We run mowing crews in vineyards, on our own machines and at our own repair cost, and we want a machine to replace the brush cutters and the small tractor between the rows. Please design a low, radio-controlled, battery-electric mower on four wheels that pushes its cutting deck ahead of it. We'd build about 150 a year. It's a mid-priced professional machine: cost counts, but a day standing still in the season hurts us more.

It must be no wider than 1.3 m and stay under 700 mm high, because of the low wires and canes. It should cut at least 950 mm in one pass, with the height adjustable from 60 mm or lower up to 90 mm or higher. Our slopes go to 20 degrees, and it has to climb, mow and park on them. It should do at least 5 km/h, turn round in a 3 m headland, and weigh under 350 kg for the trailer. The ground is rutted and stony, and the sides will touch trunks, so they mustn't bark the vines. Stones mustn't fly out at people. Our chargers are 48 V. Reckon with about 7 kW of motors, two hours on a charge, and IP54. If someone hits the stop or the radio drops out, the blades must stand still within 2 seconds. A dead machine must be towable, and the crew should set the cutting height and take the deck off in the field without tools.

For making it, we have sheet metal, welding, machining and paint close by, and regular suppliers for castings, forgings, mouldings, extrusions, rubber, printed parts, springs and circuit boards.

# The design

**What the slope and the rows ask**

I reckon with 280 kg. On 20° the pull is 280 × 9.81 × sin 20° = 940 N. With a tenth of the weight for rolling in grass, the drive must give about 1,210 N. Other cases are a stump hit at full push, one wheel in a rut, and the deck lifted with 10 kg of wet cuttings on it.

**1. Three small blades, each on its own motor**

At 950 mm, one blade needs a deck 950 mm deep. Two staggered blades need about 655 mm, three about 470 mm. A short deck keeps the weight near the front axle, so I take three. As built, three 370 mm circles at x = -350, 0 and 350 cut 1,070 mm. The middle one stands 150 mm back, which leaves about 10 mm between the tip circles.

One motor with belts would save two motors and two controllers, but belts and tensioners wear and collect grass. Direct motors of 4 N m at 3,200 rpm give 3 × 1.34 = 4.0 kW. The blades swing back from stones. They are cut from 450 HB wear plate and hang on one bolt each.

**2. Driven front wheels, and a steered, driven rear axle**

Four fixed wheels would scrub the turf at each turn, the more so as the 900 mm wheelbase is longer than the 860 mm track. Free rear casters turn easily but can't brake. With the deck up, holding on 20° takes a grip of tan 20° = 0.36 on four braked wheels, but about 0.5 on the front pair alone.

So each rear wheel has a geared hub motor with a brake, and its own steering gear. At 70° of lock both rear wheels circle the middle of the front axle. The tyre runs 132 mm outside its kingpin, so 80 N m at the wheel asks 80 / 0.178 × 0.132 = 59 N m of a gear rated at 100. Its worm locks itself, and a clutch slips at 150 N m.

The rear beam swings 8° each way, which lets one wheel stand 125 mm above the other. It is solid 70 mm square bar: its 25 kg helps to keep the rear wheels down when the deck is up.

**3. Front drives that pass through the chassis side**

On the front wheels alone, the climb takes 607 N × 0.25 m = 152 N m each. A 4.8 N m motor through 40 to 1 at 94 % gives 180 N m, and 300 at peak. The reducer kit is rated at 200 and 320.

The axle's outer bearing lies 24 mm inside the tyre's middle, so a jolt of three times the wheel load (3.4 kN) bends the 35 mm axle with 20 MPa. A side force of 1.1 kN at the ground, 250 mm below, would bend it with 65 MPa. The 30 mm hexagons carry about 60 MPa at 300 N m. The axle is 42CrMo4, so that their edges don't wear as the drive reverses. The wheel's overhang goes into a 9.5 mm S355 doubler, which reaches from the front portal to a rib across the tub.

**4. A deck that floats, and lifts for the headland**

Fixed to the chassis, the deck would scalp every ridge. It hangs on a push frame with two casters, on a shaft in spherical bearings, and floats from -10 to +25°. A slot in the lift levers leaves it free while the actuator's rod is out.

To lift it, about 80 kg at 0.45 m asks 350 N m. The 6 kN actuator has its shortest lever, 113 mm, at the top, and still gives 678 N m there. Two relief springs on chains move some of the deck's weight to the drive wheels; the link chosen sets how much.

**5. Trunks outside, stones inside**

Two rubber rollers at the deck's front corners stand 6 mm outside the side skids' lips and 23 mm outside the front tyres. At about 1° of yaw a bare steel lip would reach the trunk, so a rubber rail is pushed and glued over its edge. It stands 4 mm past the lip, and 2 mm inside the rollers. Cuttings leave through a 544 mm wide chute under the tub, between the wheels, behind four rubber flaps. In front, six steel combs stand before a yielding flap. Their tines end 4 mm below the cut.

**6. Power and stopping**

A 48 V, 105 Ah battery stands on the tub's floor between the axles. The controllers sit above and ahead of it on an aluminium plate with two heat sinks and a fan, behind a splash wall. The stop button and the receiver open the controllers' enable inputs directly, so the blades brake with no software between. After 1.2 s relays cut the main contactor.

**Making 150 a year**

- Chassis, deck and brackets: mostly S235, laser-cut, folded and welded, then powder-coated or zinc-plated. This needs no tooling, and bolted pieces such as skids and combs can be replaced alone. Every laser-cut metal blank has its edges brushed first, at the bench.
- Arms: S355 box 30 × 40 × 2, sawn.
- Hood, nose and front panel: 1.9 mm aluminium 5052, light to lift off.
- Drive housings: aluminium, turned. The end shield is cast iron, as the brake rubs on it.
- Blade motor cans: 450 a year, which justifies one die for a finned extrusion.
- Control board's box: printed in PA12.
- Bought: motors, reducers, brakes, steering gears, hub motors, actuator, battery, controllers, wheels, bearings, seals.

**Cables**

One 35 mm loom carries the three blade motors' leads through a notch in the front panel to a plug on the deck. The rear wheels' leads have slack for full lock. The nose's harness has a plug and a loop, so the nose can be set aside.

**Assembly and service**

1. Weld and coat the chassis; fit the lift shaft, its pivot blocks and the actuator.
2. Fit the battery, then the heat plate with its electrics, isolator open.
3. Bolt in the front drives from outside, plug them in, fit release levers and wheels.
4. Pin on the rear axle.
5. Pin the finished deck and push frame to the lift with four lock pins; hook on the springs and plug in the loom.
6. Fit panel, hood and nose, and test every stop.

**Check against the brief**

- Width 1.3 m: met, 1,160 mm at the widest.
- Height 700 mm: met, 578 mm at work and about 660 mm with the deck right up.
- Cut 950 mm: met, 1,070 mm.
- Cutting height: met, 49, 66, 83 and 100 mm.
- Speed 5 km/h: met, 65 rpm on 500 mm tyres is 6.1 km/h.
- Headland 3 m: met, it sweeps a circle of about 2.5 m.
- Slope 20°: torque met; grip on wet grass to be tested. With the deck down the casters take load from the braked wheels, and facing uphill the front tyres alone would slide on steep ground. For parking, two spiked chocks are to come with each machine, but aren't in the model yet; the operator is to carry them along and set them under the downhill wheels. Tipping isn't shown: it has to be worked out from the weighed centre of gravity, across the slope and facing downhill with the deck up.
- Mass 350 kg: estimated at 280 kg, to be weighed.
- Motors 7 kW: met, 4.0 for the blades, 2.6 for the front and 0.8 for the rear wheels.
- 48 V chargers: voltage met, the battery is 48 V and has a charge socket in the rear wall. Whether they suit lithium iron phosphate is to be tested.
- Two hours: to be tested. 5.0 kWh allows 2.5 kW on average; at a steady 7 kW it lasts about 43 minutes. If mowing draws more than 2.5 kW, the battery must grow.
- IP54: to be tested. The electric parts are sealed, but the hood has an open vent over a gutter.
- Blades still in 2 s: estimated at about one second, to be tested. If the radio drops out, the receiver's time-out is added; it must be chosen so that both together stay within 2 s.
- Trunks: to be tested. Going straight, the rollers touch first, and in a slight yaw the skids' rubber rails. Casters swung sideways and rear wheels on lock reach out about as far as the rollers, so sharp turns belong in the headland.
- Stones: to be tested.
- Stump at full push: strength not shown. At peak torque the wheels would push with 2 × 300 / 0.25 + 2 × 80 / 0.178 = 3,300 N if they didn't slip; arms, casters and lock pins must be worked out for this on one side, and for the blow itself.
- Towing: to be tested. Two levers free the front brakes and a 4 mm key the rear ones. The self-locking steering can't be turned at the wheel, so each steering gear has an 8 mm hexagon at its motor's inner end, clear of the tyre, where a socket and ratchet wind the wheel straight. At 250 to 1, full lock takes 70 / 360 × 250 = 49 turns, and at 40 % efficiency the gear's rated 100 N m asks 100 / (250 × 0.4) = 1 N m of the hand.
- No tools in the field: missed. The cutting height takes only four lock pins, but the crew must hold up the deck's weight while they are out. Taking the deck off also means unhooking two taut springs by hand, to be tested. Still to be worked out are four legs, with a stop for each cutting height, that carry the deck while pins are out, and a pin that locks the lift right up while the springs come off, as they pull least there.
- Cost: not costed. Seven motors for blades and wheels, two steering gears and their controllers are the price of having no belts and of turning without scrubbing. A costing must come before release.
- Days standing still: not shown. Changing a blade motor, a front drive and a controller has to be timed.

**Next**

The model that follows has neither the legs nor the lift's pin nor the chocks yet, and release waits for every open test and sum above and all three steps:

1. Work out and draw legs, lift pin and chocks, and try them on 20°.
2. Find a supplier for the steering gear with the hexagon, and tow a machine that stopped on full lock.
3. Rub the skid rails along trunks.

design.py (build123d, millimetres) builds the pieces and their assembly, and ends with product, the parts list, where each made piece names the folder of its shop programs. Its other words: bodies: what moves as one, the first standing still; joins: how the copies of a body hold; joints: a tree, each at 0 in the pose drawn; stops: copies that meet at the end of a range; loops: pins that close a linkage; couples: gears, screws, belts and cables; rolls: how it runs on the floor; springs: their two ends; cables: drawn only; order: each copy with the way it comes from, and how far; show: about six seconds of the product at work; along: threaded on before the wire is fixed; yearly: how many are made in a year; spec: the ratings, loads, sizes and flows of such a product; drives: what moves each axis; tools: tool points with their payload. Part 1 of 5:

FILE: design.py
"""Radio-controlled vineyard mower: a four-wheel electric carrier that pushes a three-blade deck. It drives toward -y."""

import math
from collections import defaultdict

from build123d import *


# ---- Stock, threads and fits
T2, T3, T3_BLADE, T5, T6, T10 = 1.9, 3.04, 3.42, 4.76, 6.35, 9.53  # sheet and plate as stocked
BEND_R = {T2: 2.5, T3: 3.5, T3_BLADE: 9, T6: 6.5}
EDGE_BREAK = (0.2, 0.5)  # every laser-cut metal blank is brushed to this, before it is folded, welded or coated
RUBBER_T, GASKET_T = 4, 2
PITCH = {3: 0.5, 4: 0.7, 5: 0.8, 6: 1, 8: 1.25, 10: 1.5, 12: 1.75}
CLEAR = {3: 3.4, 4: 4.5, 5: 5.5, 6: 6.6, 8: 9, 10: 11, 12: 13.5}
CLINCH = {5: (6.4, 8.7, 2), 6: (8.7, 11, 4)}  # hole, body, height
KEYS = {5: (5, 16, 3), 6: (6, 28, 3.5), 8: (7, 50, 4)}  # DIN 6885 by width: height, length, depth in the shaft
BEARINGS = {6202: (15, 21.4, 35, 11), 6203: (17, 24.4, 40, 12), 6204: (20, 28.6, 47, 14), 6007: (35, 44, 62, 14)}  # bore, inner ring, outside, width
CAP_HEAD = {3: (5.5, 2.5), 4: (7, 3), 5: (8.5, 4), 6: (10, 5), 8: (13, 6)}  # ISO 4762: head, socket
BUTTON_HEAD = {5: (9.5, 2.75, 3), 6: (10.5, 3.3, 4), 8: (14, 4.4, 5)}  # ISO 7380: head, height, socket
HEXAGON = {4: (7, 2.8, 3.2, 5), 6: (10, 4, 5.2, 7), 8: (13, 5.3, 6.8, 9.2), 10: (16, 6.4, 8.4, 11.4), 12: (18, 7.5, 10.8, 14.4)}  # across flats, bolt head, nut's hexagon, lock nut
CIRCLIPS, CIRCLIP_T, CIRCLIP_SLOT = {40: 42.5, 47: 49.5}, 1.75, 1.85  # DIN 472: groove by bore
GRIP, JOURNAL_GRIP = 0.02, 0.01  # by which a seat (N7) and a journal (k5) hold their bearing rings
SLIP, SPIGOT_PLAY = 0.04, 0.1  # come off a shaft, and off a housing's spigot, that slides into its bore
WELD_PLAY = 0.2  # comes off a boss that is welded into a notched tube
PIN_D, PIN_HOLE = 10, 10.8  # lock pins, whose holes lie in two welded frames
SHOULDERS = {8: (40, 13, 5.5, 4, 6, 11), 10: (40, 16, 7, 5, 8, 13), 12: (30, 18, 8, 6, 10, 16)}  # ISO 7379 by diameter: length, head, its height, socket, thread, its length
PIVOT_PLAY, END_PLAY = 0.4, 1  # of a shoulder screw in a cut hole, and of a shaft between welded or folded cheeks
BUSH_BORE, BUSH_D, BUSH_L, BUSH_FLANGE, BUSH_T = 20, 24, 20, 28, 2
JOURNAL = BUSH_BORE - 0.06
GROMMET_BORE, GROMMET_HOLE, GROMMET_D = 32, 40, 48
SIDES = (-1, 1)

# ---- Wheels
FRONT_D, FRONT_W, FRONT_RIM, FRONT_TRACK, FRONT_PCD = 500, 250, 203, 860, 100  # 20 x 10-8
REAR_D, REAR_W, REAR_RIM, REAR_TRACK, REAR_PCD = 356, 145, 152, 900, 90  # 145/70-6
AXLE_Z, REAR_Z, WHEELBASE = FRONT_D / 2, REAR_D / 2, 900
TREAD_PITCHES, KNOB_H, RIM_T, RIM_DISC, WHEEL_PILOT = 11, 12, 2.5, 4, 60

# ---- Chassis
TUB_HALF, FLOOR_Z, TUB_TOP, TUB_REAR, TUB_LEDGE = 234, 160, 440, 680, 28
CHIN_SLOPE, CHIN_Z, LEDGE_Y, BAY_TOP, HORN_Y = 39, 194, 120, 425, -86
TAIL_Y = TUB_REAR + T3
DOUBLER_Z, RIB_Y, RIB_Z, BULKHEAD_Y = (170, 395), 142, 218, 316  # the wet bay of drives and actuator ends at the bulkhead
DRAINS = [(s * 190, y) for s in SIDES for y in (-135, 115, 250, 655)]
DRIVE_X = TUB_HALF + T10
TAIL_X, TAIL_Z = 30, (FLOOR_Z + T5, 392)
TAIL_GUSSET, TAIL_DRAIN = (100, 40), 20  # the gusset's half widths at the rear wall and at the yoke
ISOLATOR_AT, SOCKET_AT, GLANDS_AT = (150, 295), (-150, 295), [(x, 300) for x in (-90, -54, 54, 90)]  # x, z in the rear wall
BATTERY, BATTERY_Y, BATTERY_BOLTS, BATTERY_POLES = (400, 310, 250), 479, (340, 250), [(-45, 140), (65, 140)]

# ---- Portal and front panel; v runs up the leaning face from its top edge
PORTAL_HALF, PORTAL_Y, PORTAL_Z, PORTAL_H, PORTAL_LEAN, PORTAL_DEEP = 278, -120, 488, 306, 17, (35, 19)
PORTAL_OPEN, TOP_RAIL, LOW_RAIL, LOBE, LOBE_X = TUB_HALF - T3, 31, 23, 46, (92, 158)
POST_X, SPRING_SLEEVE, SPRING_BOLT = 147, (12, 66), (22, -22)  # the bolt: in front of the face, and v
LUG_X = POST_X + T5 + SPRING_SLEEVE[1]
LUG_V, PORTAL_LIP, NOSE_STOP = -51, 22, (45, 7)
PORTAL_BOLTS, TIE_SLEEVE = [(-68, -18), (-112, -18)], (14, 40.9)  # v, and in front of the face
PANEL_HALF, PANEL_V, NOTCH = 144, (-18, -272), (95, 55, -72)
KNOBS_AT, PANEL_SCREWS_AT = [(s * 110, -28) for s in SIDES], [(s * 50, LOW_RAIL / 2 - PORTAL_H) for s in SIDES]
PORTAL = Plane((0, PORTAL_Y, PORTAL_Z), (1, 0, 0), Vector(0, -1, 0).rotate(Axis.X, -PORTAL_LEAN))

# ---- Hood and nose, by their inner faces
HOOD_Z, HOOD_HALF, KNEE_Z, SKIRT_Z = 573, 222, 470, 400
CREASE_Y, CORNER_Y, BACK_Y, BACK_HALF = 105, 505, 560, 183
BAND_FOOT, BAND_TOP = (-106, PORTAL_Z + 0.2), (-79, 525)
RECESS_Z, RECESS_HALF, RECESS_BACK, RECESS_TOP_Y, RECESS_SPLAY, RECESS_LEAN = 508, 122, 60, 74, 5, 35
VENT_Y, VENT_HALF, VENT_SLOTS, VENT_W = (170, 515), (95, 58), 15, 5
TONGUE_HALF, TONGUE_L, NOSE_SCREW_X, BAND_SCREW_X, BAND_SCREW_UP = 212, 32, 99, 127, 12
SKIRT_SCREW_Z, HOOD_SCREW_Y, NOSE_SCREW_Y = 412, (180, 600), -20
DRIP_HALF, DRIP_DEEP, DRIP_Y, DRIP_GAP, DRIP_SCREWS = 104, (14, 26), (102, 615), 8, [(s * 121, y) for s in SIDES for y in (240, 450)]  # under the vent
SPOUT, SPOUT_DOWN, AERIAL_AT = (196, 28), 45, (-150, -95)  # on the rear slope, from its top edge
SWITCH_HOLE, SWITCH_Y, SWITCH_PITCH, LAMP_Y, LAMP_L, LAMP_SCREWS = 22.3, 10, 68, -58, 112, 96
LEAD_AT, PLUG_AT, PLUG_D = (-92, 40), (12, 42), 13

# ---- Front wheel drive, z outward from the doubler's face
RATIO = 40
PLATE_D, PLATE_T, PILOT, DRIVE_PCD = 194, 14, 6, 168
CASE_D, CASE_END, CASE_PCD, CASE_NECK, SOCKET_Z, SOCKET_FLAT = 140, -80, 128, 111.5, -65, 68.5
SOCKET_H, PLUG_L, SOCKET_WAY = 22, 55, (32, 95)  # the socket passes tub and doubler by a notch, which the centre plate covers
WHEEL_MOTOR, WHEEL_STACK_Z = (115, 87, 30), -20  # stator's outside, bore and stack
ROTOR_BORE, STUB_D = 25, 14
SHIELD_END, REAR_BEARING_Z, FRONT_BEARING_Z, SHAFT_END = -90, -84, -10, -129
MAGNET_H, MAGNET_SEAT = 3, 1  # the encoder's magnet stands proud of the steel shaft
BRAKE_D, BRAKE_L, BRAKE_PCD, COVER_D, COVER_L, COVER_GLAND = 103, 42.8, 90, 112, 56, (0, -32)
RELEASE_R, RELEASE_D, RELEASE_SQUARE, RELEASE_OUT, RELEASE_TURN = 34, 10, 7, 66, 30  # the hand release's spindle
RELEASE_ARM, RELEASE_GRIP, RELEASE_LEAN, RELEASE_SEAL = 100, 72, 45, 19
REDUCER_D, REDUCER_BORE, REDUCER_PCD, REDUCER_END = 116, 88, 102, 92
AXLE_D, AXLE_BEARINGS_Z, NOSE_END, HUB_FACE, HUB_END, HUB_D = 35, (97, 155), 180, 216, 224, 130
HUB_WASHER, BLADE_WASHER, KINGPIN_WASHER = (13, 50, 6), (10.5, 45, 5), (8.5, 32, 4)
SUN_KEY_Z, BRAKE_KEY_Z = 31, -101
AXLE_HEX, HEX_CORNERS, CARRIER_HEX_Z, HUB_HEX_Z = 30, 34.2, (52, 90), 186
CARRIER_HEX_PLAY, HUB_HEX_PLAY = 0.2, 0.12  # come off the axle's flats: the carrier floats on its planets, and the hub is centred by its round pilot

# ---- Rear axle
BEAM, BEAM_END, KINGPIN_X, SWING, STEER = 70, 22, 318, 8, (-55, 70)  # the right wheel's range; at 70 it circles the front axle
FORK_GAP = BEAM + 2 * BUSH_T + END_PLAY
FORK_OUT = FORK_GAP / 2 + T6
COLLAR_D, COLLAR_T, COLLAR_PCD, DOWEL, KINGPIN_STUB, KINGPIN_NECK = 54, 6, 41, (5, 12), 25, 30
KNUCKLE_OUT, KNUCKLE_W, KNUCKLE_BOLTS = 50, 100, (72, 38)
YOKE_HALF, TAIL_L = 45, WHEELBASE - FORK_OUT - TAIL_Y
YOKE_TOP = BEAM / 2 / math.cos(math.radians(SWING)) + YOKE_HALF * math.tan(math.radians(SWING)) + T6  # its edges stop the beam
BAR, RISER_L, RISER_X, GEAR_SQUARE, GEAR_BOLTS = 30, 44, 85, 96, 60
GEAR_H, GEAR_SLEEVE, GEAR_MOTOR, HUB_MOTOR_D, HUB_MOTOR_L = 64, (4, 61), (64, 150, 46), 120, 123  # the motor: across, long, and its height
GEAR_KEY, GEAR_LEAD_UP = (8, 14), 20  # the hexagon that winds a dead machine's wheel straight, its recess, and how far above it the lead leaves
HUB_FLANGE_D, HUB_RELEASE, HUB_RELEASE_Z = 110, 5, 6.5  # the screw that frees a hub motor's brake for towing, and how far it stands from the knuckle
TORQUE_BUSH, HUB_LEAD_UP = (24, 16), 20  # the hub motor's lead leaves it this many degrees above its front
GEAR_Z = BEAM / 2 + BAR + (TORQUE_BUSH[1] + T6) / 2
KINGPIN_TOP, KINGPIN_KEY_Z = GEAR_Z + GEAR_SLEEVE[1] - 1, GEAR_Z + sum(GEAR_SLEEVE) / 2

# ---- Deck lift
ARM_X, ARM_Z, ARM_W, ARM_H, ARM_WALL, SPLAY = 185, 256, 30, 40, 2, 25
PIVOT_Y, LIFT_RANGE = -130, (-10, 25)  # pivot and actuator
LIFT_SHAFT_D, LIFT_SHOULDER, LIFT_END = 30, 208, 225
SPHERICAL = (17, 25, 30, 14, 10)  # GE17: bore, ball, outside, width of the inner and of the outer ring
SPHERICAL_X = LIFT_SHOULDER + END_PLAY + SPHERICAL[3] / 2
BLOCK_D, BLOCK_FLANGE, BLOCK_T, BLOCK_PCD = 38, 64, 8, 52
LEVER_R, LEVER_LEAN, SLOT_UP = 166, 48, 135  # of the slot's rear end, and how far the slot's line runs from the shaft
SLOT_SLOPE = LEVER_LEAN - math.degrees(math.acos(SLOT_UP / LEVER_R))
ACTUATOR_SHUT, ACTUATOR_ROD, EYE_PIN, EYE_GAP, CROSS_BOX, BOX_WALL, ANCHOR_REACH, ANCHOR_Z = 245, 25, 10, 29, 40, 3, 22, 195
HITCH_LOW, HITCH_HIGH, HITCH_GAP = (-295, ARM_Z), (-245, 305), ARM_W + 2
ARM_REAR_Y, KINK_Y, CROSS_Y, CROSS_D = -222, -487, -350, 35
CHAIN_AT, CHAIN_PIN, CHAIN_WIRE, CHAIN_PITCH, CHAIN_W, CHAIN_LINKS = (-470, 290), 8, 6, 24, 21, 5
SPRING_D, SPRING_WIRE, SPRING_COILS, SPRING_FREE = 32, 3.5, 35.25, 168  # its hooks stand crosswise; it still pulls at full lift
LOCK_PIN_L, BAIL_WIRE, BAIL_REACH = 54, 2.5, 55

# ---- Casters
CASTER_X, CASTER_D, CASTER_W, CASTER_RIM, CASTER_HUB, TRAIL = 425, 200, 68, 110, 83, 55
SLEEVE_D, SLEEVE_Z, SLEEVE_L, NIPPLE_TURN = 42, 226, 52, 15
FORK_HALF, FORK_REACH, APRON, CAP_T, STEM_HEAD = 47, 32, 40, 6, (32, 5)
SPLAY_L = (CASTER_X - ARM_X) / math.sin(math.radians(SPLAY))
CASTER_Y = KINK_Y - SPLAY_L * math.cos(math.radians(SPLAY))
FORK_Z = SLEEVE_Z - BUSH_T
STEM_L = SLEEVE_L + 2 * BUSH_T + END_PLAY

# ---- Deck, at its highest setting
DECK_Z, DECK_FRONT, DECK_HALF, WING_X, WING_DROP, SIDE_Z, WALL_Z = 218, -805, 548, 450, 12, 125, 150
CHUTE_X, CHUTE_Y, CHUTE_L, CHUTE_DROP = 275, -352, 237, 19  # the cuttings leave under the tub, between the wheels
DECK_BACK = [(CHUTE_X, CHUTE_Y), (DECK_HALF, -440)]
RIB_PLACES = {"Deck rib": 75, "Chute side": CHUTE_X - T3, "Wing rib": 425}  # x of each one's inner face
RIB_DEEP, RIB_NOSE = 55, (24, 150)  # depth at the front wall, and length of the taper
CROSS_RIBS_Y, RIB_SLOT = (-520, -355), T3 + 0.3  # between the motors, and at the chute's root; they halve into the others
GUARD_Z = 96  # steel reaches 4 below the cut behind the outer blades and along the chute
SPINDLES, SPINDLE_TURNS = [(-350, -585), (0, -435), (350, -585)], (-90, 90, 0)
COMB_PITCH, COMB_W, COMB_Z, COMB_SCREW_Z, COMB_SCREWS, TINE, TINE_Z = 174, 88, (157, 191), 175, 42, 24, 96
CORNER_SCREW_X, FLAP_Z, FLAP_HALF, STRIP_W, REAR_FLAP, REAR_FLAPS = 520, 105, 530, 24, (132, 110), 4
BUMPER_D, BUMPER_BORE, BUMPER_HALF, BUMPER_Y, BUMPER_BOLT_Y = 25, 21, 465, -821, -772
ROLLER_D, ROLLER_W, ROLLER_RIM, ROLLER_BOLT, ROLLER_OUT, ROLLER_Y = 100, 28, 52, 12, 76, -780
SKID_Z, SKID_LIP, SKID_Y, SKID_BOLT_Z, SKID_PITCH = (88, 178), 24, (-805, -441), 146, 140
SKID_RAIL = (4, 10, 3)  # how far it stands past the lip's edge and reaches back over it, and its legs' thickness
HANGER_ALONG, HANGER_PIN_Z, HEIGHT_STEP, HEIGHTS = (34, 280), 248, 17, 4  # cuts at 100, 83, 66 and 49; the deck's weight lies between the two pairs
FRONT_HANGER, REAR_HANGER = (20, 14), (28, 12)  # half widths at foot and neck
HANGER_BOLTS = {"Rear hanger": (8, [(s * 18, 0) for s in SIDES]), "Front hanger": (10, [(0, 0)])}  # the rear pair stands astride the cross rib
HANGER_BOLT_L = {8: 20, 10: 25}
JUNCTION, JUNCTION_DOWN, JUNCTION_OUT = (96, 56, 44), 62, [(-1, -13), (-1, 13), (1, -13), (1, 13)]  # on the chute behind the middle motor, and the side and place of each lead

# ---- Blade motor, z up from the deck
FIN_D, FIN_ROOT, FIN_PLACES, FIN_GAP = 125, 113, 36, 6
BASE_RIB_Z, BASE_H, CAN_TOP, MOTOR_H, LID_D, LID_SPIGOT = 10, 30, 92, 104, 100, 86
BLADE_MOTOR, BLADE_STACK_Z = (100, 75, 30), 75
TIE_PCD, MOUNT_PCD, BASE_NOSE, BASE_END, BASE_ROOM, BASE_FLAT, GLAND_ANGLE = 112, 94, 64, -42, 76, 61, 115
LOW_BEARING_Z, TOP_BEARING_Z, SPINDLE_D, SPINDLE_END, SPINDLE_KEY_Z = -26, 86, 20, -102, -66
CUP_Z, CUP_T, CARRIER_Z, BLADE_HUB_D, BLADE_PILOT = -45, 3, -98, 42, 30
BLADE_PIVOT, BLADE_REACH, BLADE_W, BLADE_BEVEL, BLADE_BOLT, BLADE_SHOULDER = 115, 69, 40, 30, 18, 3.8  # cuts a circle of 370
SAIL_ROOT, SAIL_L, SAIL_ANGLE, BLADE_SPACER = (26, 2), 22, 25, (10.5, 28, 10)  # the spacer lets the sail swing under the carrier

# ---- Electrics on the heat plate, behind the splash wall
TRAY_HALF, TRAY_Y, TRAY_SCREWS = 227, (112, 604), [(s * 216, y) for s in SIDES for y in (165, 375, 570)]
TRAY_Z = TUB_TOP + T6
EAR, EAR_T = 12, 4
UNITS = {  # size, the places of its copies, and its sockets: x, y and the lead's diameter
    "Wheel controller": ((115, 120, 44), [(-135, 235), (135, 235)], {"motor": (38, -42, 14), "brake": (10, -46, 7), "supply": (38, 42, 12), "in": (10, 46, 7), "out": (10, 22, 7)}),
    "Blade controller": ((105, 76, 40), [(-140, 341), (0, 341), (140, 341)], {"motor": (-30, -22, 14), "supply": (0, 24, 10), "in": (38, 4, 7), "out": (-38, 4, 7)}),
    "Receiver": ((60, 50, 26), [(-160, 412)], {"board": (18, 0, 6), "aerial": (-18, -12, 3)}),
    "Tilt sensor": ((36, 36, 18), [(-82, 406)], {"in": (0, 0, 7)}),
    "Fuse block": ((70, 110, 40), [(0, 442)], {"plus": (-13, 42, 14), "minus": (13, 42, 14), "return": (-25, 21, 7), "converter": (25, 21, 8), "hub 0": (-24, 1, 10), "hub 1": (24, 1, 10),
                                               "wheel 0": (-23, -20, 12), "wheel 1": (23, -20, 12), **{f"blade {k}": (22 * (k - 1), -43, 10) for k in range(3)}}),
    "Converter": ((95, 70, 34), [(140, 422)], {"in": (-34, 20, 8), "steering 0": (-8, 22, 10), "steering 1": (32, 22, 10), "actuator": (12, 24, 7), "fan": (-34, -22, 4)}),
    "Actuator driver": ((70, 90, 34), [(158, 510)], {"supply": (-6, -32, 7), "actuator": (24, -10, 9), "in": (-22, 32, 7), "out": (-22, 0, 7)}),
    "Contactor": ((56, 66, 40), [(0, 545)], {"in": (14, 14, 14), "out": (-13, -14, 14), "board": (-16, 16, 6)}),
    "Main fuse": ((80, 36, 40), [(100, 580)], {"in": (27, 0, 14), "out": (-27, -4, 14), "charge": (5, 8, 7), "board": (-9, 10, 3.5)}),
}
FAN, FAN_BORE, FAN_HUB, FAN_SCREWS, FAN_Y, FAN_GUARD_T = (120, 38), 115.6, 54, 105, 230, 4
SINK, SINK_X, SINK_BASE, SINK_FINS, SINK_SCREWS = (138, 150, 38), 131, 6, (13, 10, 2.4), (100, 90)  # the fins: count, pitch, thickness
WALL_FOOT, WALL_SCREWS_X, WALL_HOLES_Z, GROMMETS_X, LOOM_X, NOSE_SOCKET_X = 20, (-150, 0, 150), 42, (-190, 190), 105, -130
BOARD, BOARD_R, BOARD_T, BOARD_AT, BOARD_SCREWS, BOARD_LIFT = (130, 100), 3, 1.6, (-125, 535), (120, 90), 8
BOARD_BOX, BOARD_WALL, LID_SCREWS, LID_T, GASKET_SET = (144, 114, 48), 4, (146, 116), 4, 1.6
BOARD_GLANDS, BOARD_GLAND_Z = {"stop": 16, "receiver": 12, "supply": 12, "contactor": 12, "controllers": 12}, 32  # by the plug that each stands over
LOOM_D, LOOM_GLAND, HEADER_Y = 35, 50, 42
PLUGS = {"service": (-46, -1), "key": (-30, -1), "stop": (-13, -1), "start": (4, -1), "lamp": (18, -1), "receiver": (40, -1),
         "supply": (-46, 1), "contactor": (-23, 1), "controllers": (5, 1)}  # x on the board, and its front or rear edge


# ---- Places that follow from the sizes
def frame(at, z=(0, 0, 1), x=None):
    return Location(Plane(at, x_dir=x, z_dir=z))


def upright(x, y=0, z=0):
    """For a plate that stands along the machine: its x is the machine's y, its y is up."""
    return frame((x, y, z), (1, 0, 0), (0, 1, 0))


def polar(r, angle):
    return r * math.cos(math.radians(angle)), r * math.sin(math.radians(angle))


def circle(pcd, count, start=0):
    return [polar(pcd / 2, start + k * 360 / count) for k in range(count)]


def grid(x, y):
    return [(i * x / 2, j * y / 2) for i in SIDES for j in SIDES]


def between(a, b, u):
    """The second coordinate on the line through a and b, where the first is u."""
    return a[1] + (b[1] - a[1]) * (u - a[0]) / (b[0] - a[0])


def portal_y(z, behind=0):
    return PORTAL_Y - (PORTAL_Z - z) * math.tan(math.radians(PORTAL_LEAN)) + behind / math.cos(math.radians(PORTAL_LEAN))


def hood_x(z):
    return between((KNEE_Z, TUB_HALF), (HOOD_Z, HOOD_HALF), z)


def chin_y(z):
    return portal_y(PORTAL_FOOT) + (PORTAL_FOOT - z) / math.tan(math.radians(CHIN_SLOPE)) + T3 / math.sin(math.radians(CHIN_SLOPE))


def wing_z(x):
    return DECK_Z - max(abs(x) - WING_X, 0) * math.tan(math.radians(WING_DROP))


def lever_tip(lift):
    up, back = polar(LEVER_R, LEVER_LEAN + lift)
    return Vector(0, PIVOT_Y + back, ARM_Z + up)


def rod_travel(lift):
    """How far the actuator's rod is drawn in, as a negative number, when it holds the deck at this angle."""
    return (lever_tip(lift) - ANCHOR).length - ACTUATOR_OPEN


def lever_place(lift):
    """On the lift shaft: x runs rearward along the levers' slot."""
    return upright(0, PIVOT_Y, ARM_Z) * Rot(0, 0, -SLOT_SLOPE - lift)


def floating_pin(lift):
    """Where the pin of the rod, run right out, lies in the levers' slot."""
    anchor = Plane(lever_place(lift)).to_local_coords(ANCHOR)
    return Vector(anchor.X - math.sqrt(ACTUATOR_OPEN**2 - (anchor.Y - SLOT_UP) ** 2), SLOT_UP)


def spring_slope(lift):
    """How steeply a relief spring rises from its chain's bolt to the portal."""
    span = SPRING_TOP - Vector(0, *CHAIN_AT).rotate(Axis((0, PIVOT_Y, ARM_Z), (-1, 0, 0)), lift)
    return math.degrees(math.atan2(span.Z, span.Y))


def recess_point(y, z):
    return RECESS_HALF - (y - RECESS_FRONT) * math.tan(math.radians(RECESS_SPLAY)) + (z - RECESS_Z) * math.tan(math.radians(RECESS_LEAN)), y, z


def splayed(s, along=0, z=ARM_Z):
    """On the splayed arm of side s: x runs along it toward the caster."""
    ahead, out = polar(1, SPLAY)
    return frame((s * (ARM_X + along * out), KINK_Y - along * ahead, z), (0, 0, 1), (s * out, -ahead, 0))


def wing(s):
    """On the deck's sloping end: x runs down the slope, y as the machine's on the right."""
    return Pos(s * WING_X, ROLLER_Y, DECK_Z) * Rot(0, 0, 90 - s * 90) * Rot(0, WING_DROP, 0)


def hangers(s, z):
    """The rear and the front hanger on side s, each with its place."""
    return [(piece, splayed(s, along, z)) for piece, along in zip(HANGER_BOLTS, HANGER_ALONG)]


def board_gland(plug):
    """In the board box's wall, z outward."""
    x, s = PLUGS[plug]
    return frame((x, s * BOARD_BOX[1] / 2, BOARD_GLAND_Z), (0, s, 0), (1, 0, 0))


def splash(x):
    """On the splash wall's front face, from the heat plate's top; z forward."""
    return frame((x, TRAY_Y[0], WALL_HOLES_Z), (0, -1, 0), (1, 0, 0))


RECESS_FRONT = between(BAND_FOOT[::-1], BAND_TOP[::-1], RECESS_Z)
RECESS_RIM = [recess_point(RECESS_FRONT, RECESS_Z), recess_point(*BAND_TOP), recess_point(RECESS_TOP_Y, between(BAND_TOP, (CREASE_Y, HOOD_Z), RECESS_TOP_Y))]
NOSE_SLOPE = math.degrees(math.atan2(HOOD_Z - BAND_TOP[1], CREASE_Y - BAND_TOP[0]))
BAND_SLOPE = math.degrees(math.atan2(BAND_TOP[1] - BAND_FOOT[1], BAND_TOP[0] - BAND_FOOT[0]))
NOSE_SCREWS = [Pos(s * NOSE_SCREW_X, CREASE_Y, HOOD_Z) * Rot(NOSE_SLOPE, 0, 0) * Pos(0, -12, 0) for s in SIDES]
BAND_SCREWS = [Pos(s * BAND_SCREW_X, *BAND_FOOT) * Rot(BAND_SLOPE, 0, 0) * Pos(0, BAND_SCREW_UP, 0) for s in SIDES]
HOOD_SCREWS = [frame((s * TUB_HALF, y, SKIRT_SCREW_Z), (s, 0, 0)) for s in SIDES for y in HOOD_SCREW_Y]
CHEEK_SCREWS = [frame((s * TUB_HALF, NOSE_SCREW_Y, SKIRT_SCREW_Z), (s, 0, 0)) for s in SIDES]
BACK_SLOPE = Pos(0, BACK_Y, HOOD_Z) * Rot(0, 0, 180) * Rot(math.degrees(math.atan2(HOOD_Z - KNEE_Z, TAIL_Y - BACK_Y)), 0, 0)  # its y runs up the hood's rear slope
AERIAL = BACK_SLOPE * Pos(-AERIAL_AT[0], AERIAL_AT[1])
PORTAL_FOOT = PORTAL.from_local_coords((0, -PORTAL_H)).Z
PORTAL_TIES = [PORTAL.from_local_coords((0, *spot)) for spot in PORTAL_BOLTS]
ANCHOR = Vector(0, BULKHEAD_Y - CROSS_BOX - ANCHOR_REACH, ANCHOR_Z)
ACTUATOR_OPEN = (lever_tip(LIFT_RANGE[0]) - ANCHOR).length
SPRING_TOP = PORTAL.from_local_coords((0, SPRING_BOLT[1], SPRING_BOLT[0]))
SPRING_SPAN = SPRING_TOP - Vector(0, *CHAIN_AT)
SPRING_FOOT = CHAIN_LINKS * CHAIN_PITCH - CHAIN_PIN / 2 - SPRING_WIRE / 2  # from the chain's bolt to the middle of the lower hook's wire
SPRING_L = SPRING_SPAN.length - SPRING_FOOT + (SPRING_SLEEVE[0] + SPRING_WIRE) / 2
DRIVE_BOLTS = circle(DRIVE_PCD, 4, 35) + circle(DRIVE_PCD, 4, 55)
DOWELS = circle(COLLAR_PCD, 3, 60)
COMBS_X = [(k - 2.5) * COMB_PITCH for k in range(6)]
FRONT_SCREWS_X = [x + s * COMB_SCREWS / 2 for x in COMBS_X for s in SIDES] + [s * CORNER_SCREW_X for s in SIDES]
REAR_SCREWS_X = [s * REAR_FLAP[0] / 3 for s in SIDES]
CHUTE = Pos(0, CHUTE_Y, 0) * Rot(-CHUTE_DROP, 0, 0)  # from the deck's top face: y runs down the chute's roof
APRON_FLAPS = [CHUTE * Pos((k - (REAR_FLAPS - 1) / 2) * (REAR_FLAP[0] + 3), CHUTE_L - STRIP_W / 2) for k in range(REAR_FLAPS)]
JUNCTION_AT = Pos(0, 0, DECK_Z) * CHUTE * Pos(0, JUNCTION_DOWN)
BLADE_MOTORS = [Pos(*spot, DECK_Z) * Rot(0, 0, turn) for spot, turn in zip(SPINDLES, SPINDLE_TURNS)]
SKID_MID = sum(SKID_Y) / 2
FIN_ANGLES = [k * 360 / FIN_PLACES for k in range(FIN_PLACES) if k % (FIN_PLACES // 4)]  # four wide ribs take the tie screws
BASE_ANGLES = [angle for angle in FIN_ANGLES if abs(angle - GLAND_ANGLE) > 10]  # a land for the gland
BASE_GLAND = Rot(0, 0, GLAND_ANGLE) * frame((BASE_FLAT, 0, BASE_H / 2), (1, 0, 0), (0, 1, 0))


# ---- Features that many pieces share
def outline(*corners):
    """A flat shape through corners (x, y) or (x, y, radius)."""
    with BuildSketch() as flat:
        Polygon(*[c[:2] for c in corners], align=None)
        for x, y, radius in (c for c in corners if len(c) > 2 and c[2]):
            fillet(flat.vertices().sort_by_distance((x, y, 0))[0], radius)
    return flat.sketch


def both_sides(*half):
    """The corners of one half, and their mirror images across x = 0."""
    return [*half, *[(-c[0], *c[1:]) for c in half[::-1]]]


def section(*corners):
    """Half the section of a turned piece through corners (diameter, z) or (diameter, z, chamfer)."""
    spots, points = [Vector(c[0] / 2, c[1]) for c in corners], []
    for k, (c, spot) in enumerate(zip(corners, spots)):
        points += [spot + (spots[n] - spot).normalized() * c[2] for n in (k - 1, (k + 1) % len(spots))] if len(c) > 2 else [spot]
    with BuildSketch(Plane.XZ) as half:
        Polygon(*points, align=None)
    return half.sketch


def rod(d, low, high, mode=Mode.ADD):
    with Locations((0, 0, (low + high) / 2)):
        Cylinder(d / 2, abs(high - low), mode=mode)


def block(x, y, low, high, mode=Mode.ADD):
    with Locations((0, 0, (low + high) / 2)):
        Box(x, y, abs(high - low), mode=mode)


def holes(d, low, high, places=((0, 0),)):
    with Locations(*places):
        rod(d, low, high, Mode.SUBTRACT)


def tapped(d, face, depth, places=((0, 0),), pitch=None):
    """Blind threads from the face at z, up (depth > 0) or down, with the core drilled three pitches deeper."""
    pitch = pitch or PITCH[d]
    holes(d, face, face + depth, places)
    holes(round(d - pitch, 1), face, face + depth + math.copysign(3 * pitch, depth), places)


def key_seat(d, width, z):
    """Where a DIN 6885 key lies in a shaft of diameter d, on its +x side."""
    return frame((d / 2 - KEYS[width][2], 0, z), (1, 0, 0), (0, 0, 1))


def shaft_keyway(d, width, z):
    with BuildSketch(Plane(key_seat(d, width, z))) as slot:
        SlotOverall(KEYS[width][1], width)
    extrude(slot.sketch, KEYS[width][0], mode=Mode.SUBTRACT)


def keyway_top(d, width):
    return d / 2 + KEYS[width][0] - KEYS[width][2] + 0.3


def hub_keyway(d, width, low, high):
    with Locations((keyway_top(d, width) / 2, 0)):
        block(keyway_top(d, width), width, low, high, Mode.SUBTRACT)


def box_section(w, h, wall, plane):
    with BuildSketch(plane) as box:
        RectangleRounded(w, h, 2 * wall)
        RectangleRounded(w - 2 * wall, h - 2 * wall, wall, mode=Mode.SUBTRACT)
    return box.sketch


def folded(t, metal, *panels):
    """Bent sheet from panels of sharp corners (x, y, z) or (x, y, z, radius) on one of its faces; metal points from the first panel into the sheet.
    A panel is bent from the first earlier one that shares an edge with it. Other shared edges are open seams."""
    r, edges, rings, normals, parents = BEND_R[t], {}, [], [], []
    name = lambda a, b: tuple(round(v, 2) for v in (*a[:3], *b[:3]))
    sides = lambda ring: list(zip(ring, ring[1:] + ring[:1]))
    normal = lambda ring: sum((Vector(a[:3]).cross(Vector(b[:3])) for a, b in sides(ring)), Vector()).normalized()
    for k, ring in enumerate(map(list, panels)):
        if any(name(a, b) in edges for a, b in sides(ring)) or (k == 0 and normal(ring).dot(Vector(metal)) < 0):
            ring.reverse()
        parents.append(min((edges[name(b, a)] for a, b in sides(ring) if name(b, a) in edges), default=None))
        edges.update({name(a, b): k for a, b in sides(ring)})
        rings.append(ring)
        normals.append(normal(ring))
    spans = {}
    with BuildPart() as sheet:
        for k, (ring, n) in enumerate(zip(rings, normals)):
            cuts = []  # for each edge: its direction, its set-back, and whether it is bent
            for a, b in sides(ring):
                along, other = (Vector(b[:3]) - Vector(a[:3])).normalized(), edges.get(name(b, a))
                bent = other is not None and (parents[k] == other or parents[other] == k)
                slope = 0 if other is None else math.tan(math.radians(n.get_angle(normals[other])) / 2)
                outside = other is not None and normals[other].dot(n.cross(along)) > 0
                cuts.append((along, 0 if other is None else (r + t * outside) * slope if bent else t * outside * slope + 0.2, bent, outside, other))
            trimmed = [Vector(c[:3]) + p[0] * (q[1] / n.cross(q[0]).dot(p[0])) + q[0] * (p[1] / n.cross(p[0]).dot(q[0])) for c, p, q in zip(ring, cuts[-1:] + cuts, cuts)]
            plane = Plane(trimmed[0], cuts[0][0], n)
            extrude(plane * outline(*[(*tuple(plane.to_local_coords(p))[:2], *c[3:]) for p, c in zip(trimmed, ring)]), t, dir=n)
            for i, ((a, b), (p, q), (along, _, bent, outside, other)) in enumerate(zip(sides(ring), sides(trimmed), cuts)):
                if not bent:
                    continue
                p, q = p + along * (t * cuts[i - 1][2]), q - along * (t * cuts[(i + 1) % len(cuts)][2])  # relief where two bends meet
                spans[name(a, b)] = (p, q)
                if other == parents[k]:
                    far, near = spans[name(b, a)]
                    p, q = p + along * max((near - p).dot(along), 0), q + along * min((far - q).dot(along), 0)
                    axis = Axis(p + n * (r + t), -along) if outside else Axis(p - n * r, along)
                    revolve(Face(Wire.make_polygon([p, q, q + n * t, p + n * t])), axis, n.get_angle(normals[other]))
    return sheet.part


def mirrored(*panels):
    """Panels of the right side, each followed by its twin on the left."""
    return [[(s * c[0], *c[1:]) for c in panel] for panel in panels for s in (1, -1)]


# ---- Chassis
def drive_opening(d, low, high):
    holes(d, low, high)
    with Locations((0, SOCKET_WAY[1] / 2)):
        block(*SOCKET_WAY, low, high, Mode.SUBTRACT)


def make_tub():
    w, chin, toe = TUB_HALF, (chin_y(CHIN_Z), CHIN_Z), (chin_y(FLOOR_Z), FLOOR_Z)
    horn = PORTAL_Z - T3 - 0.3
    side = [(w, *toe), (w, TUB_REAR, FLOOR_Z), (w, TUB_REAR, TUB_TOP), (w, LEDGE_Y, TUB_TOP), (w, LEDGE_Y, BAY_TOP, 3), (w, HORN_Y, BAY_TOP, 10),
            (w, HORN_Y, horn), (w, portal_y(horn, T3), horn, 6), (w, portal_y(CHIN_Z + 12, T3), CHIN_Z + 12), (w, *chin)]
    ledge = [(w, LEDGE_Y, TUB_TOP), (w, TUB_REAR, TUB_TOP), (w - TUB_LEDGE, TUB_REAR, TUB_TOP), (w - TUB_LEDGE, LEDGE_Y, TUB_TOP, 5)]
    with BuildPart() as tub:
        add(folded(T3, (0, 0, 1), both_sides((w, *toe), (w, TUB_REAR, FLOOR_Z)), both_sides((w, *toe), (w, *chin)), *mirrored(side, ledge)))
        with Locations(upright(0, 0, AXLE_Z)):
            drive_opening(CASE_D + 1.5, -w, w)
            holes(CLEAR[10], -w, w, DRIVE_BOLTS)
            holes(BLOCK_D + 1.5, -w, w, [(PIVOT_Y, ARM_Z - AXLE_Z)])
        holes(CLEAR[8], -w, w, [upright(*spot) for spot in PORTAL_TIES])
        holes(24, -w, w, [upright(*ANCHOR)])  # for key and socket on the actuator's rear pin
        holes(CLINCH[5][0], -T3, 0, HOOD_SCREWS + CHEEK_SCREWS)
        holes(CLINCH[6][0], TUB_TOP - T3, TUB_TOP, TRAY_SCREWS)
        holes(CLEAR[8], FLOOR_Z, FLOOR_Z + T3, [(x, BATTERY_Y + y) for x, y in grid(*BATTERY_BOLTS)])
        holes(16, FLOOR_Z, FLOOR_Z + T3, DRAINS)
    return tub.part


def tub_inside(corner):
    """Half the tub's inner section, from the floor up to the ledge's edge; y is the height."""
    w, low, top = TUB_HALF - T3, FLOOR_Z + T3, TUB_TOP - T3
    return (w - corner, low), (w, low + corner), (w, top - 3), (w - 3, top), (TUB_HALF - TUB_LEDGE, top)


def make_drive_rib():
    """Takes the drives' overhang from the doublers' rear edges across the floor. Water passes at its corners."""
    neck = TUB_HALF - TUB_LEDGE
    with BuildPart() as rib:
        extrude(outline(*both_sides(*tub_inside(12), (neck, DOUBLER_Z[1], 20), (130, RIB_Z + 30, 40), (60, RIB_Z, 40))), T5)
    return rib.part


def make_bulkhead():
    neck = TUB_HALF - TUB_LEDGE - 0.3
    with BuildPart() as wall:
        extrude(outline(*both_sides(*tub_inside(3)[:-1], (neck, TUB_TOP - T3), (neck, TUB_TOP - 0.3))), T3)
    return wall.part


def make_rear_wall():
    """z points rearward from the tub's end, y is the height."""
    half, low = TUB_HALF - TUB_LEDGE - 0.5, TUB_TOP - 9
    with BuildPart() as wall:
        add(folded(T3, (0, 0, -1), both_sides((TUB_HALF, FLOOR_Z, T3, 6), (TUB_HALF, low, T3), (half, low, T3), (half, TUB_TOP, T3)), both_sides((half, TUB_TOP, T3), (half, TUB_TOP, -16))))
        holes(SWITCH_HOLE, 0, T3, [(-x, z) for x, z in (ISOLATOR_AT, SOCKET_AT)])
        holes(20.5, 0, T3, GLANDS_AT)
    return wall.part


def make_drive_doubler():
    """Reaches from the portal to the rib, and from the floor nearly to the tub's rim."""
    (low, top), knee, rear = DOUBLER_Z, CHIN_Z + 14, RIB_Y + T5 + 4
    corners = [(chin_y(low) + 5, low, 8), (rear, low, 12), (rear, top, 12), (portal_y(top, T3), top, 4), (portal_y(knee, T3), knee, 8)]
    with BuildPart() as plate:
        extrude(outline(*[(y, z - AXLE_Z, r) for y, z, r in corners]), T10)
        drive_opening(CASE_D + 0.5, 0, T10)
        holes(8, 0, T10, [*DRIVE_BOLTS, (PORTAL_TIES[1].Y, PORTAL_TIES[1].Z - AXLE_Z)])
        with Locations((PIVOT_Y, ARM_Z - AXLE_Z)):
            holes(BLOCK_D + 0.4, 0, T10)
            holes(6, 0, T10, circle(BLOCK_PCD, 4, 45))
    return plate.part


def make_portal():
    """Built on its leaning face, with the origin at the middle of the top edge."""
    w, back = PORTAL_HALF, polar(PORTAL_DEEP[0], PORTAL_LEAN)
    top, (deep, down) = (w, back[1], -back[0]), polar(PORTAL_LIP, CHIN_SLOPE - PORTAL_LEAN)
    lip = both_sides((w, -PORTAL_H, 0), (w, -PORTAL_H - down, -deep, 4))  # laps the tub's chin
    window = both_sides((PORTAL_OPEN, LOW_RAIL - PORTAL_H, 8), (PORTAL_OPEN, -TOP_RAIL, 4), (LOBE_X[1], -TOP_RAIL, 3), (LOBE_X[1], -LOBE, 3), (LOBE_X[0], -LOBE, 5), (LOBE_X[0] - 15, -TOP_RAIL, 5))
    with BuildPart() as portal:
        add(folded(T3, (0, 0, -1), both_sides((w, -PORTAL_H, 0), (w, 0, 0)), both_sides((w, 0, 0), top), *mirrored([(w, 0, 0), top, (w, 4 - PORTAL_H, -PORTAL_DEEP[1], 6), (w, -PORTAL_H, 0)]), lip))
        holes(CLEAR[8], -w, w, [upright(0, *PORTAL_BOLTS[0])])
        extrude(outline(*window), -T3, mode=Mode.SUBTRACT)
        holes(CLINCH[5][0], -T3, 0, KNOBS_AT + PANEL_SCREWS_AT)
    return portal.part


def make_portal_post():
    """x points forward from the portal's face, y is v."""
    ear, v = SPRING_BOLT
    low, high = LOW_RAIL - PORTAL_H + 0.3, -LOBE - 0.3
    with BuildPart() as post:
        extrude(outline((0, -6), (ear + 12, -6, 10), (ear + 12, v - 10, 8), (10, -70, 20), (10, 8 - PORTAL_H, 4), (0, 8 - PORTAL_H), (0, low), (-20, low, 3), (-20, high, 3), (0, high)), T5)
        holes(CLEAR[8], 0, T5, [SPRING_BOLT])
    return post.part


def make_spring_lug():
    ear, v = SPRING_BOLT
    with BuildPart() as lug:
        extrude(outline((0, -6), (ear + 12, -6, 10), (ear + 12, v - 12, 10), (ear - 8, LUG_V, 4), (0, LUG_V)), T5)
        holes(CLEAR[8], 0, T5, [SPRING_BOLT])
    return lug.part


def make_spring_web():
    """Joins lug and post under the spring's bolt."""
    with BuildPart() as web:
        block(SPRING_SLEEVE[1], SPRING_BOLT[0] - 10, 0, T5)
    return web.part


def make_nose_stop():
    with BuildPart() as stop:
        block(*NOSE_STOP, 0, T3)
    return stop.part


def make_nose_tab():  # behind the nose's band
    foot = T6 / math.tan(math.radians(BAND_SLOPE)) - BAND_SCREW_UP - 0.2
    with BuildPart() as tab:
        extrude(outline(*both_sides((14, foot), (14, 9, 4))), T6)
        holes(5, 0, T6)
    return tab.part


def make_cross_box():
    with BuildPart() as box:
        extrude(box_section(CROSS_BOX, CROSS_BOX, BOX_WALL, Plane.YZ), TUB_HALF - T3, both=True)
        holes(6, -CROSS_BOX / 2, 0, [(100, 0)])  # vent
    return box.part


def make_anchor_lug():
    with BuildPart() as lug:
        extrude(outline((ANCHOR_REACH, -14), (ANCHOR_REACH, 14), (-16, 14, 12), (-16, -14, 12)), T5)
        holes(EYE_PIN + PIVOT_PLAY, 0, T5)
    return lug.part


def make_tail_plate():
    """x runs back from the rear wall, y is the height."""
    seat, mid = REAR_Z + YOKE_TOP, WHEELBASE - TAIL_Y
    with BuildPart() as plate:
        extrude(outline((0, TAIL_Z[0]), (TAIL_L, TAIL_Z[0]), (TAIL_L, seat), (mid + 30, seat), (mid + 30, seat + 45, 15), (CROSS_BOX + 18, TAIL_Z[1], 10),
                        (CROSS_BOX, TAIL_Z[1]), (CROSS_BOX, TAIL_Z[1] - CROSS_BOX), (0, TAIL_Z[1] - CROSS_BOX)), T5)
        holes(70, 0, T5, [(70, 275)])
        holes(24, 0, T5, [(mid - 10, seat + 30)])  # for a tow or lifting shackle
    return plate.part


def make_tail_gusset():
    """Closes the tail from below, and leads the rear wheels' side force into the tub's floor; y runs back from the rear wall."""
    with BuildPart() as gusset:
        extrude(outline(*both_sides((TAIL_GUSSET[0], 0), (TAIL_GUSSET[1], TAIL_L))), T5)
        holes(TAIL_DRAIN, 0, T5, [(0, TAIL_L / 2)])
    return gusset.part


def make_swing_yoke():
    """The origin lies on the swing axis, y."""
    w = YOKE_HALF
    with BuildPart() as yoke:
        add(folded(T6, (0, 0, -1), both_sides((w, -FORK_OUT, YOKE_TOP), (w, FORK_OUT, YOKE_TOP)), *[both_sides((w, s * FORK_OUT, YOKE_TOP), (w, s * FORK_OUT, -32, 16)) for s in SIDES]))
        with Locations(frame((0, 0, 0), (0, 1, 0), (0, 0, -1))):
            holes(BUSH_BORE, -FORK_OUT, FORK_OUT)
            holes(6, 0, FORK_OUT, circle(COLLAR_PCD, 3))
    return yoke.part


def make_front_panel():
    top, low = PANEL_V
    with BuildPart() as panel:
        extrude(outline(*both_sides((70, 2 - PORTAL_H, 6), (90, low, 6), (PANEL_HALF, low, 6), (PANEL_HALF, top - 28, 8), (PANEL_HALF - 24, top, 8), (NOTCH[0], top, 6), (NOTCH[1], NOTCH[2], 20))), T2)
        holes(CLEAR[5], 0, T2, KNOBS_AT + PANEL_SCREWS_AT)
    return panel.part


def make_edge_trim():
    """Pushed over the edge of the panel's notch, where the loom passes."""
    top, (wide, narrow, low) = PANEL_V[0], NOTCH
    gap = outline(*both_sides((narrow, low, 20), (between((low, narrow), (top, wide), 0), 0)))
    with BuildSketch() as band:
        offset(gap, 4.5)
        offset(gap, -2, mode=Mode.SUBTRACT)
        split(bisect_by=Plane.XZ.offset(3 - top), keep=Keep.TOP)
    with BuildPart() as trim:
        extrude(band.sketch.moved(Pos(0, 0, -1.5)), T2 + 3, dir=(0, 0, 1))
        add(make_front_panel(), mode=Mode.SUBTRACT)
        block(2 * PANEL_HALF, 2 * LOBE + 6, -2, 0, Mode.SUBTRACT)  # its back leg is cut away where the panel lies on the portal
    return trim.part


def make_heat_plate():
    around = lambda middle, spots: [(middle[0] + x, middle[1] + y) for x, y in spots]
    with BuildPart() as plate:
        extrude(outline(*both_sides((TRAY_HALF, TRAY_Y[0], 3), (TRAY_HALF, TRAY_Y[1], 8))), T6)
        holes(CLEAR[6], 0, T6, TRAY_SCREWS)
        holes(FAN_BORE, 0, T6, [(0, FAN_Y)])
        holes(4, 0, T6, [(x + s * (size[0] + EAR) / 2, y) for size, spots, _ in UNITS.values() for x, y in spots for s in SIDES])
        holes(4, 0, T6, around((0, FAN_Y), grid(FAN_SCREWS, FAN_SCREWS)) + around(BOARD_AT, grid(*LID_SCREWS)))
        holes(4, 0, T6, [spot for s in SIDES for spot in around((s * SINK_X, FAN_Y), grid(*SINK_SCREWS))])
        holes(4, 0, T6, [(x, TRAY_Y[0] + WALL_FOOT - 7) for x in WALL_SCREWS_X])
        holes(3, 0, T6, around(BOARD_AT, grid(*BOARD_SCREWS)))
    return plate.part


def make_air_duct():
    """Hangs under the heat plate, z = 0, and leads the fan's air out through the fins of both sinks into the wet bay."""
    x, y, low = SINK_X + SINK[0] / 2, SINK[1] / 2, -SINK[2]
    with BuildPart() as duct:
        add(folded(T2, (0, 0, -1), both_sides((x, -y, low), (x, y, low)), *[both_sides((x, s * y, low), (x, s * y, -0.5, 4)) for s in SIDES]))
        holes(CLEAR[4], -y - T2, y + T2, [Pos(s * SINK_X, 0, low / 2) * Rot(90, 0, 0) for s in SIDES])
    return duct.part


def make_splash_wall():
    """Stands on the heat plate's front edge, and fills the hood's section round the drip tray."""
    front, top, knee = TRAY_Y[0], HOOD_Z - TRAY_Z - 2.5, KNEE_Z - TRAY_Z
    notch = HOOD_Z - DRIP_GAP - DRIP_DEEP[0] - TRAY_Z - 4
    wall = [(TRAY_HALF, 0), (TRAY_HALF, 8), (TUB_HALF - 2, 14), (TUB_HALF - 2, knee), (HOOD_HALF - 2, top, 3), (DRIP_HALF + 8, top, 3), (DRIP_HALF - 8, notch, 3)]
    with BuildPart() as sheet:
        add(folded(T2, (0, 1, 0), both_sides(*[(x, front, *rest) for x, *rest in wall]), both_sides((TRAY_HALF, front, 0), (TRAY_HALF, front + WALL_FOOT, 0, 4))))
        holes(GROMMET_HOLE, -T2, 0, map(splash, GROMMETS_X))
        holes(LOOM_GLAND + 0.5, -T2, 0, [splash(LOOM_X)])
        holes(20.5, -T2, 0, [splash(NOSE_SOCKET_X)])
        holes(CLEAR[4], 0, T2, [(x, front + WALL_FOOT - 7) for x in WALL_SCREWS_X])
    return sheet.part


def make_control_board():
    with BuildPart() as board:
        with BuildSketch():
            RectangleRounded(*BOARD, BOARD_R)
        extrude(amount=BOARD_T)
        holes(3.2, 0, BOARD_T, grid(*BOARD_SCREWS))
    return board.part


def box_rim():
    with BuildSketch() as rim:
        RectangleRounded(*BOARD_BOX[:2], 12)
        RectangleRounded(*[size - 2 * BOARD_WALL for size in BOARD_BOX[:2]], 12 - BOARD_WALL, mode=Mode.SUBTRACT)
    return rim.sketch


def make_board_box():
    """The cover's screws stand outside the gasket, on posts that set its squeeze."""
    x, y, h = BOARD_BOX
    with BuildPart() as box:
        with BuildSketch():
            RectangleRounded(x, y, 12)
        extrude(amount=3)
        extrude(box_rim(), h)
        with Locations(*grid(*BOARD_SCREWS)):
            rod(8, 0, BOARD_LIFT)
        with Locations(*grid(LID_SCREWS[0] - 5, LID_SCREWS[1] - 5)):
            rod(9, 0, h)
        with Locations(*grid(*LID_SCREWS)):
            rod(11, 0, h + GASKET_SET)
        holes(CLEAR[4], 0, h + GASKET_SET, grid(*LID_SCREWS))
        holes(CLEAR[3], 0, BOARD_LIFT, grid(*BOARD_SCREWS))
        for plug, d in BOARD_GLANDS.items():
            holes(d + 0.5, -BOARD_WALL, 0, [board_gland(plug)])
    return box.part


def make_board_gasket():
    with BuildPart() as gasket:
        extrude(box_rim(), GASKET_T)
    return gasket.part


def make_board_cover():
    with BuildPart() as cover:
        with BuildSketch():
            RectangleRounded(LID_SCREWS[0] + 11, LID_SCREWS[1] + 11, 5.5)
        extrude(amount=LID_T)
        chamfer(cover.edges().group_by(Axis.Z)[-1], 1)
        with BuildSketch():  # a lip that locates it in the box
            RectangleRounded(*[size - 2 * BOARD_WALL - 0.8 for size in BOARD_BOX[:2]], 8)
            RectangleRounded(*[size - 2 * BOARD_WALL - 5 for size in BOARD_BOX[:2]], 6, mode=Mode.SUBTRACT)
        extrude(amount=-4)
        holes(CLEAR[4], 0, LID_T, grid(*LID_SCREWS))
    return cover.part

# ---- Hood
def make_hood():
    slope = math.radians(NOSE_SLOPE)
    fold = CREASE_Y + T2 / math.sin(slope)  # the tongue passes under the nose
    start, corner, back, knee = (HOOD_HALF, fold + 2, HOOD_Z), (HOOD_HALF, CORNER_Y, HOOD_Z), (BACK_HALF, BACK_Y, HOOD_Z), (TUB_HALF, TAIL_Y, KNEE_Z)
    root, seam = (TONGUE_HALF, fold, HOOD_Z), (TUB_HALF, CREASE_Y + 1, KNEE_Z)
    tip = (TONGUE_HALF, fold - TONGUE_L * math.cos(slope), HOOD_Z - TONGUE_L * math.sin(slope), 4)
    side = [start, corner, knee, seam, (hood_x(HOOD_Z - 8), CREASE_Y + 1, HOOD_Z - 8)]
    skirt = [seam, knee, (TUB_HALF, TAIL_Y, SKIRT_Z), (TUB_HALF, CREASE_Y + 1, SKIRT_Z)]
    with BuildPart() as hood:
        add(folded(T2, (0, 0, 1), both_sides(root, (TONGUE_HALF, fold + 2, HOOD_Z), start, corner, back), both_sides(root, tip), both_sides(back, knee),
                   *mirrored(side, [corner, back, knee], skirt), both_sides(knee, (TUB_HALF, TAIL_Y, SKIRT_Z))))
        with BuildSketch(Plane.XY.offset(HOOD_Z)):
            for k in range(VENT_SLOTS):
                front, rear = (Vector((2 * k / (VENT_SLOTS - 1) - 1) * half, y) for half, y in zip(VENT_HALF, VENT_Y))
                SlotCenterPoint((front + rear) / 2, rear, VENT_W)
        extrude(amount=T2, mode=Mode.SUBTRACT)
        with BuildSketch(Plane(BACK_SLOPE * Pos(0, -SPOUT_DOWN))):
            RectangleRounded(*SPOUT, 3)
        extrude(amount=T2, mode=Mode.SUBTRACT)
        holes(12.5, 0, T2, [AERIAL])
        holes(CLEAR[5], HOOD_Z, HOOD_Z + T2, DRIP_SCREWS)
        holes(CLEAR[6], 0, T2, HOOD_SCREWS)
        holes(CLINCH[5][0], -T2, 0, NOSE_SCREWS)
    return hood.part


def make_drip_tray():
    """A gutter under the vent, open at both ends. It falls to the rear, out through the hood; nose down, it spills before the splash wall. The fan draws its air over the sides."""
    (front, rear), ears = DRIP_Y, (VENT_Y[0] - 10, VENT_Y[1] + 10)
    floor = lambda y: between((front, DRIP_DEEP[0]), (rear, DRIP_DEEP[1]), y)
    side = lambda y, deep: (DRIP_HALF - 0.75 * deep, y, -deep)
    run, rim = [side(y, floor(y)) for y in DRIP_Y], [side(y, 0) for y in ears]
    cheek = [*run, side(rear, floor(rear) - 11), side(BACK_Y, floor(BACK_Y) - 11), *rim[::-1], side(front, floor(front) - 11)]
    with BuildPart() as tray:
        add(folded(T2, (0, 0, -1), both_sides(*run), *mirrored(cheek, [*rim, *[(DRIP_HALF + 28, y, 0, 4) for y in ears[::-1]]])))
        holes(CLINCH[5][0], -T2, 0, DRIP_SCREWS)
    return tray.part


def make_nose():
    foot, band, crease = (hood_x(BAND_FOOT[1]), *BAND_FOOT), (hood_x(BAND_TOP[1]), *BAND_TOP), (HOOD_HALF, CREASE_Y, HOOD_Z)
    front = HORN_Y + 4
    knees = [(TUB_HALF, CREASE_Y, KNEE_Z), (TUB_HALF, front, KNEE_Z)]
    with BuildPart() as nose:
        add(folded(T2, (0, 0, 1), both_sides(RECESS_RIM[2], RECESS_RIM[1], band, crease), both_sides(foot, band, RECESS_RIM[1], RECESS_RIM[0]),
                   *mirrored([band, crease, *knees, (foot[0], front, foot[2]), foot], [*knees, (TUB_HALF, front, SKIRT_Z, 6), (TUB_HALF, CREASE_Y, SKIRT_Z)])))
        holes(CLEAR[6], 0, T2, NOSE_SCREWS + BAND_SCREWS + CHEEK_SCREWS)
    return nose.part


def make_recess():
    """The control well. Its rim meets the nose's notch corner to corner, for the weld."""
    back = recess_point(RECESS_BACK, RECESS_Z)
    with BuildPart() as well:
        add(folded(T2, (0, 0, 1), both_sides(RECESS_RIM[0], back), both_sides(back, RECESS_RIM[2]), *mirrored([*RECESS_RIM, back])))
        holes(SWITCH_HOLE, RECESS_Z, RECESS_Z + T2, [(k * SWITCH_PITCH, SWITCH_Y) for k in (-1, 0, 1)])
        holes(CLEAR[4], RECESS_Z, RECESS_Z + T2, [(s * LAMP_SCREWS / 2, LAMP_Y) for s in SIDES])
        holes(8, RECESS_Z, RECESS_Z + T2, [(0, LAMP_Y)])
        holes(12.5, RECESS_Z, RECESS_Z + T2, [LEAD_AT])
    return well.part


# ---- Front wheel drive
def make_centre_plate():
    _, _, seat, width = BEARINGS[6203]
    low, top = FRONT_BEARING_Z, PLATE_T + 3
    with BuildPart() as plate:
        revolve(section((seat, low, 0.5), (CASE_NECK - SPIGOT_PLAY, low, 0.5), (CASE_NECK - SPIGOT_PLAY, -PILOT), (CASE_D, -PILOT, 0.5), (CASE_D, 0), (PLATE_D, 0, 1), (PLATE_D, PLATE_T, 1),
                        (REDUCER_BORE - SPIGOT_PLAY, PLATE_T), (REDUCER_BORE - SPIGOT_PLAY, top, 0.5), (30, top, 0.5), (30, low + width + 1), (seat, low + width + 1)), Axis.Z)
        holes(CLEAR[8], 0, PLATE_T, DRIVE_BOLTS)
        holes(CLEAR[5], -PILOT, PLATE_T, circle(CASE_PCD, 4, 45))
        tapped(6, PLATE_T, -13, circle(REDUCER_PCD, 6))
    return plate.part


def make_motor_housing():
    bore = WHEEL_MOTOR[0] + 0.05  # the stator is bonded in
    with BuildPart() as housing:
        revolve(section((bore, CASE_END, 0.5), (CASE_D, CASE_END, 0.5), (CASE_D, -PILOT, 0.5), (CASE_NECK, -PILOT, 0.5), (CASE_NECK, WHEEL_STACK_Z), (bore, WHEEL_STACK_Z)), Axis.Z)
        tapped(5, -PILOT, -13, circle(CASE_PCD, 4, 45))
        tapped(5, CASE_END, 14, circle(CASE_PCD, 4, 45))
        with Locations(frame((0, SOCKET_FLAT, SOCKET_Z), (0, 1, 0), (1, 0, 0))):
            block(40, 2 * (SOCKET_Z - CASE_END), 0, 5, Mode.SUBTRACT)
            holes(20, -16, 0)  # M20 x 1.5
    return housing.part


def make_end_shield():
    """Its outer face is the brake's friction face."""
    _, _, seat, width = BEARINGS[6203]
    groove, spigot = REAR_BEARING_Z + width, WHEEL_MOTOR[0] - SLIP
    with BuildPart() as shield:
        revolve(section((32, SHIELD_END, 0.5), (CASE_D, SHIELD_END, 0.5), (CASE_D, CASE_END, 0.5), (spigot, CASE_END), (spigot, CASE_END + 3, 0.5), (52, CASE_END + 3), (52, groove + 6, 0.5),
                        (seat, groove + 6, 0.5), (seat, REAR_BEARING_Z), (32, REAR_BEARING_Z)), Axis.Z)
        holes(CIRCLIPS[seat], groove, groove + CIRCLIP_SLOT)
        holes(CLEAR[5], SHIELD_END, CASE_END, circle(CASE_PCD, 4, 45))
        holes(5, SHIELD_END, CASE_END + 3, circle(BRAKE_PCD, 3))
    return shield.part


def make_rotor_shaft():
    journal, width = BEARINGS[6203][0] + JOURNAL_GRIP, BEARINGS[6203][3]
    stub, seat, collar, rear = STUB_D - 0.02, ROTOR_BORE - SLIP, WHEEL_STACK_Z + 2, REAR_BEARING_Z + width
    tip, neck = SUN_KEY_Z + 11, collar - WHEEL_MOTOR[2] - 6
    with BuildPart() as shaft:
        revolve(section((0, SHAFT_END + MAGNET_SEAT), (6.1, SHAFT_END + MAGNET_SEAT), (6.1, SHAFT_END), (stub, SHAFT_END, 0.5), (stub, SHIELD_END), (journal, SHIELD_END, 0.5), (journal, rear), (22, rear), (22, neck),
                        (seat, neck, 0.5), (seat, collar), (30, collar), (30, collar + 5), (22, collar + 5), (22, FRONT_BEARING_Z), (journal, FRONT_BEARING_Z), (journal, PLATE_T + 4, 1),
                        (stub, PLATE_T + 4), (stub, tip, 0.5), (0, tip)), Axis.Z)
        shaft_keyway(STUB_D, 5, SUN_KEY_Z)
        shaft_keyway(STUB_D, 5, BRAKE_KEY_Z)
    return shaft.part
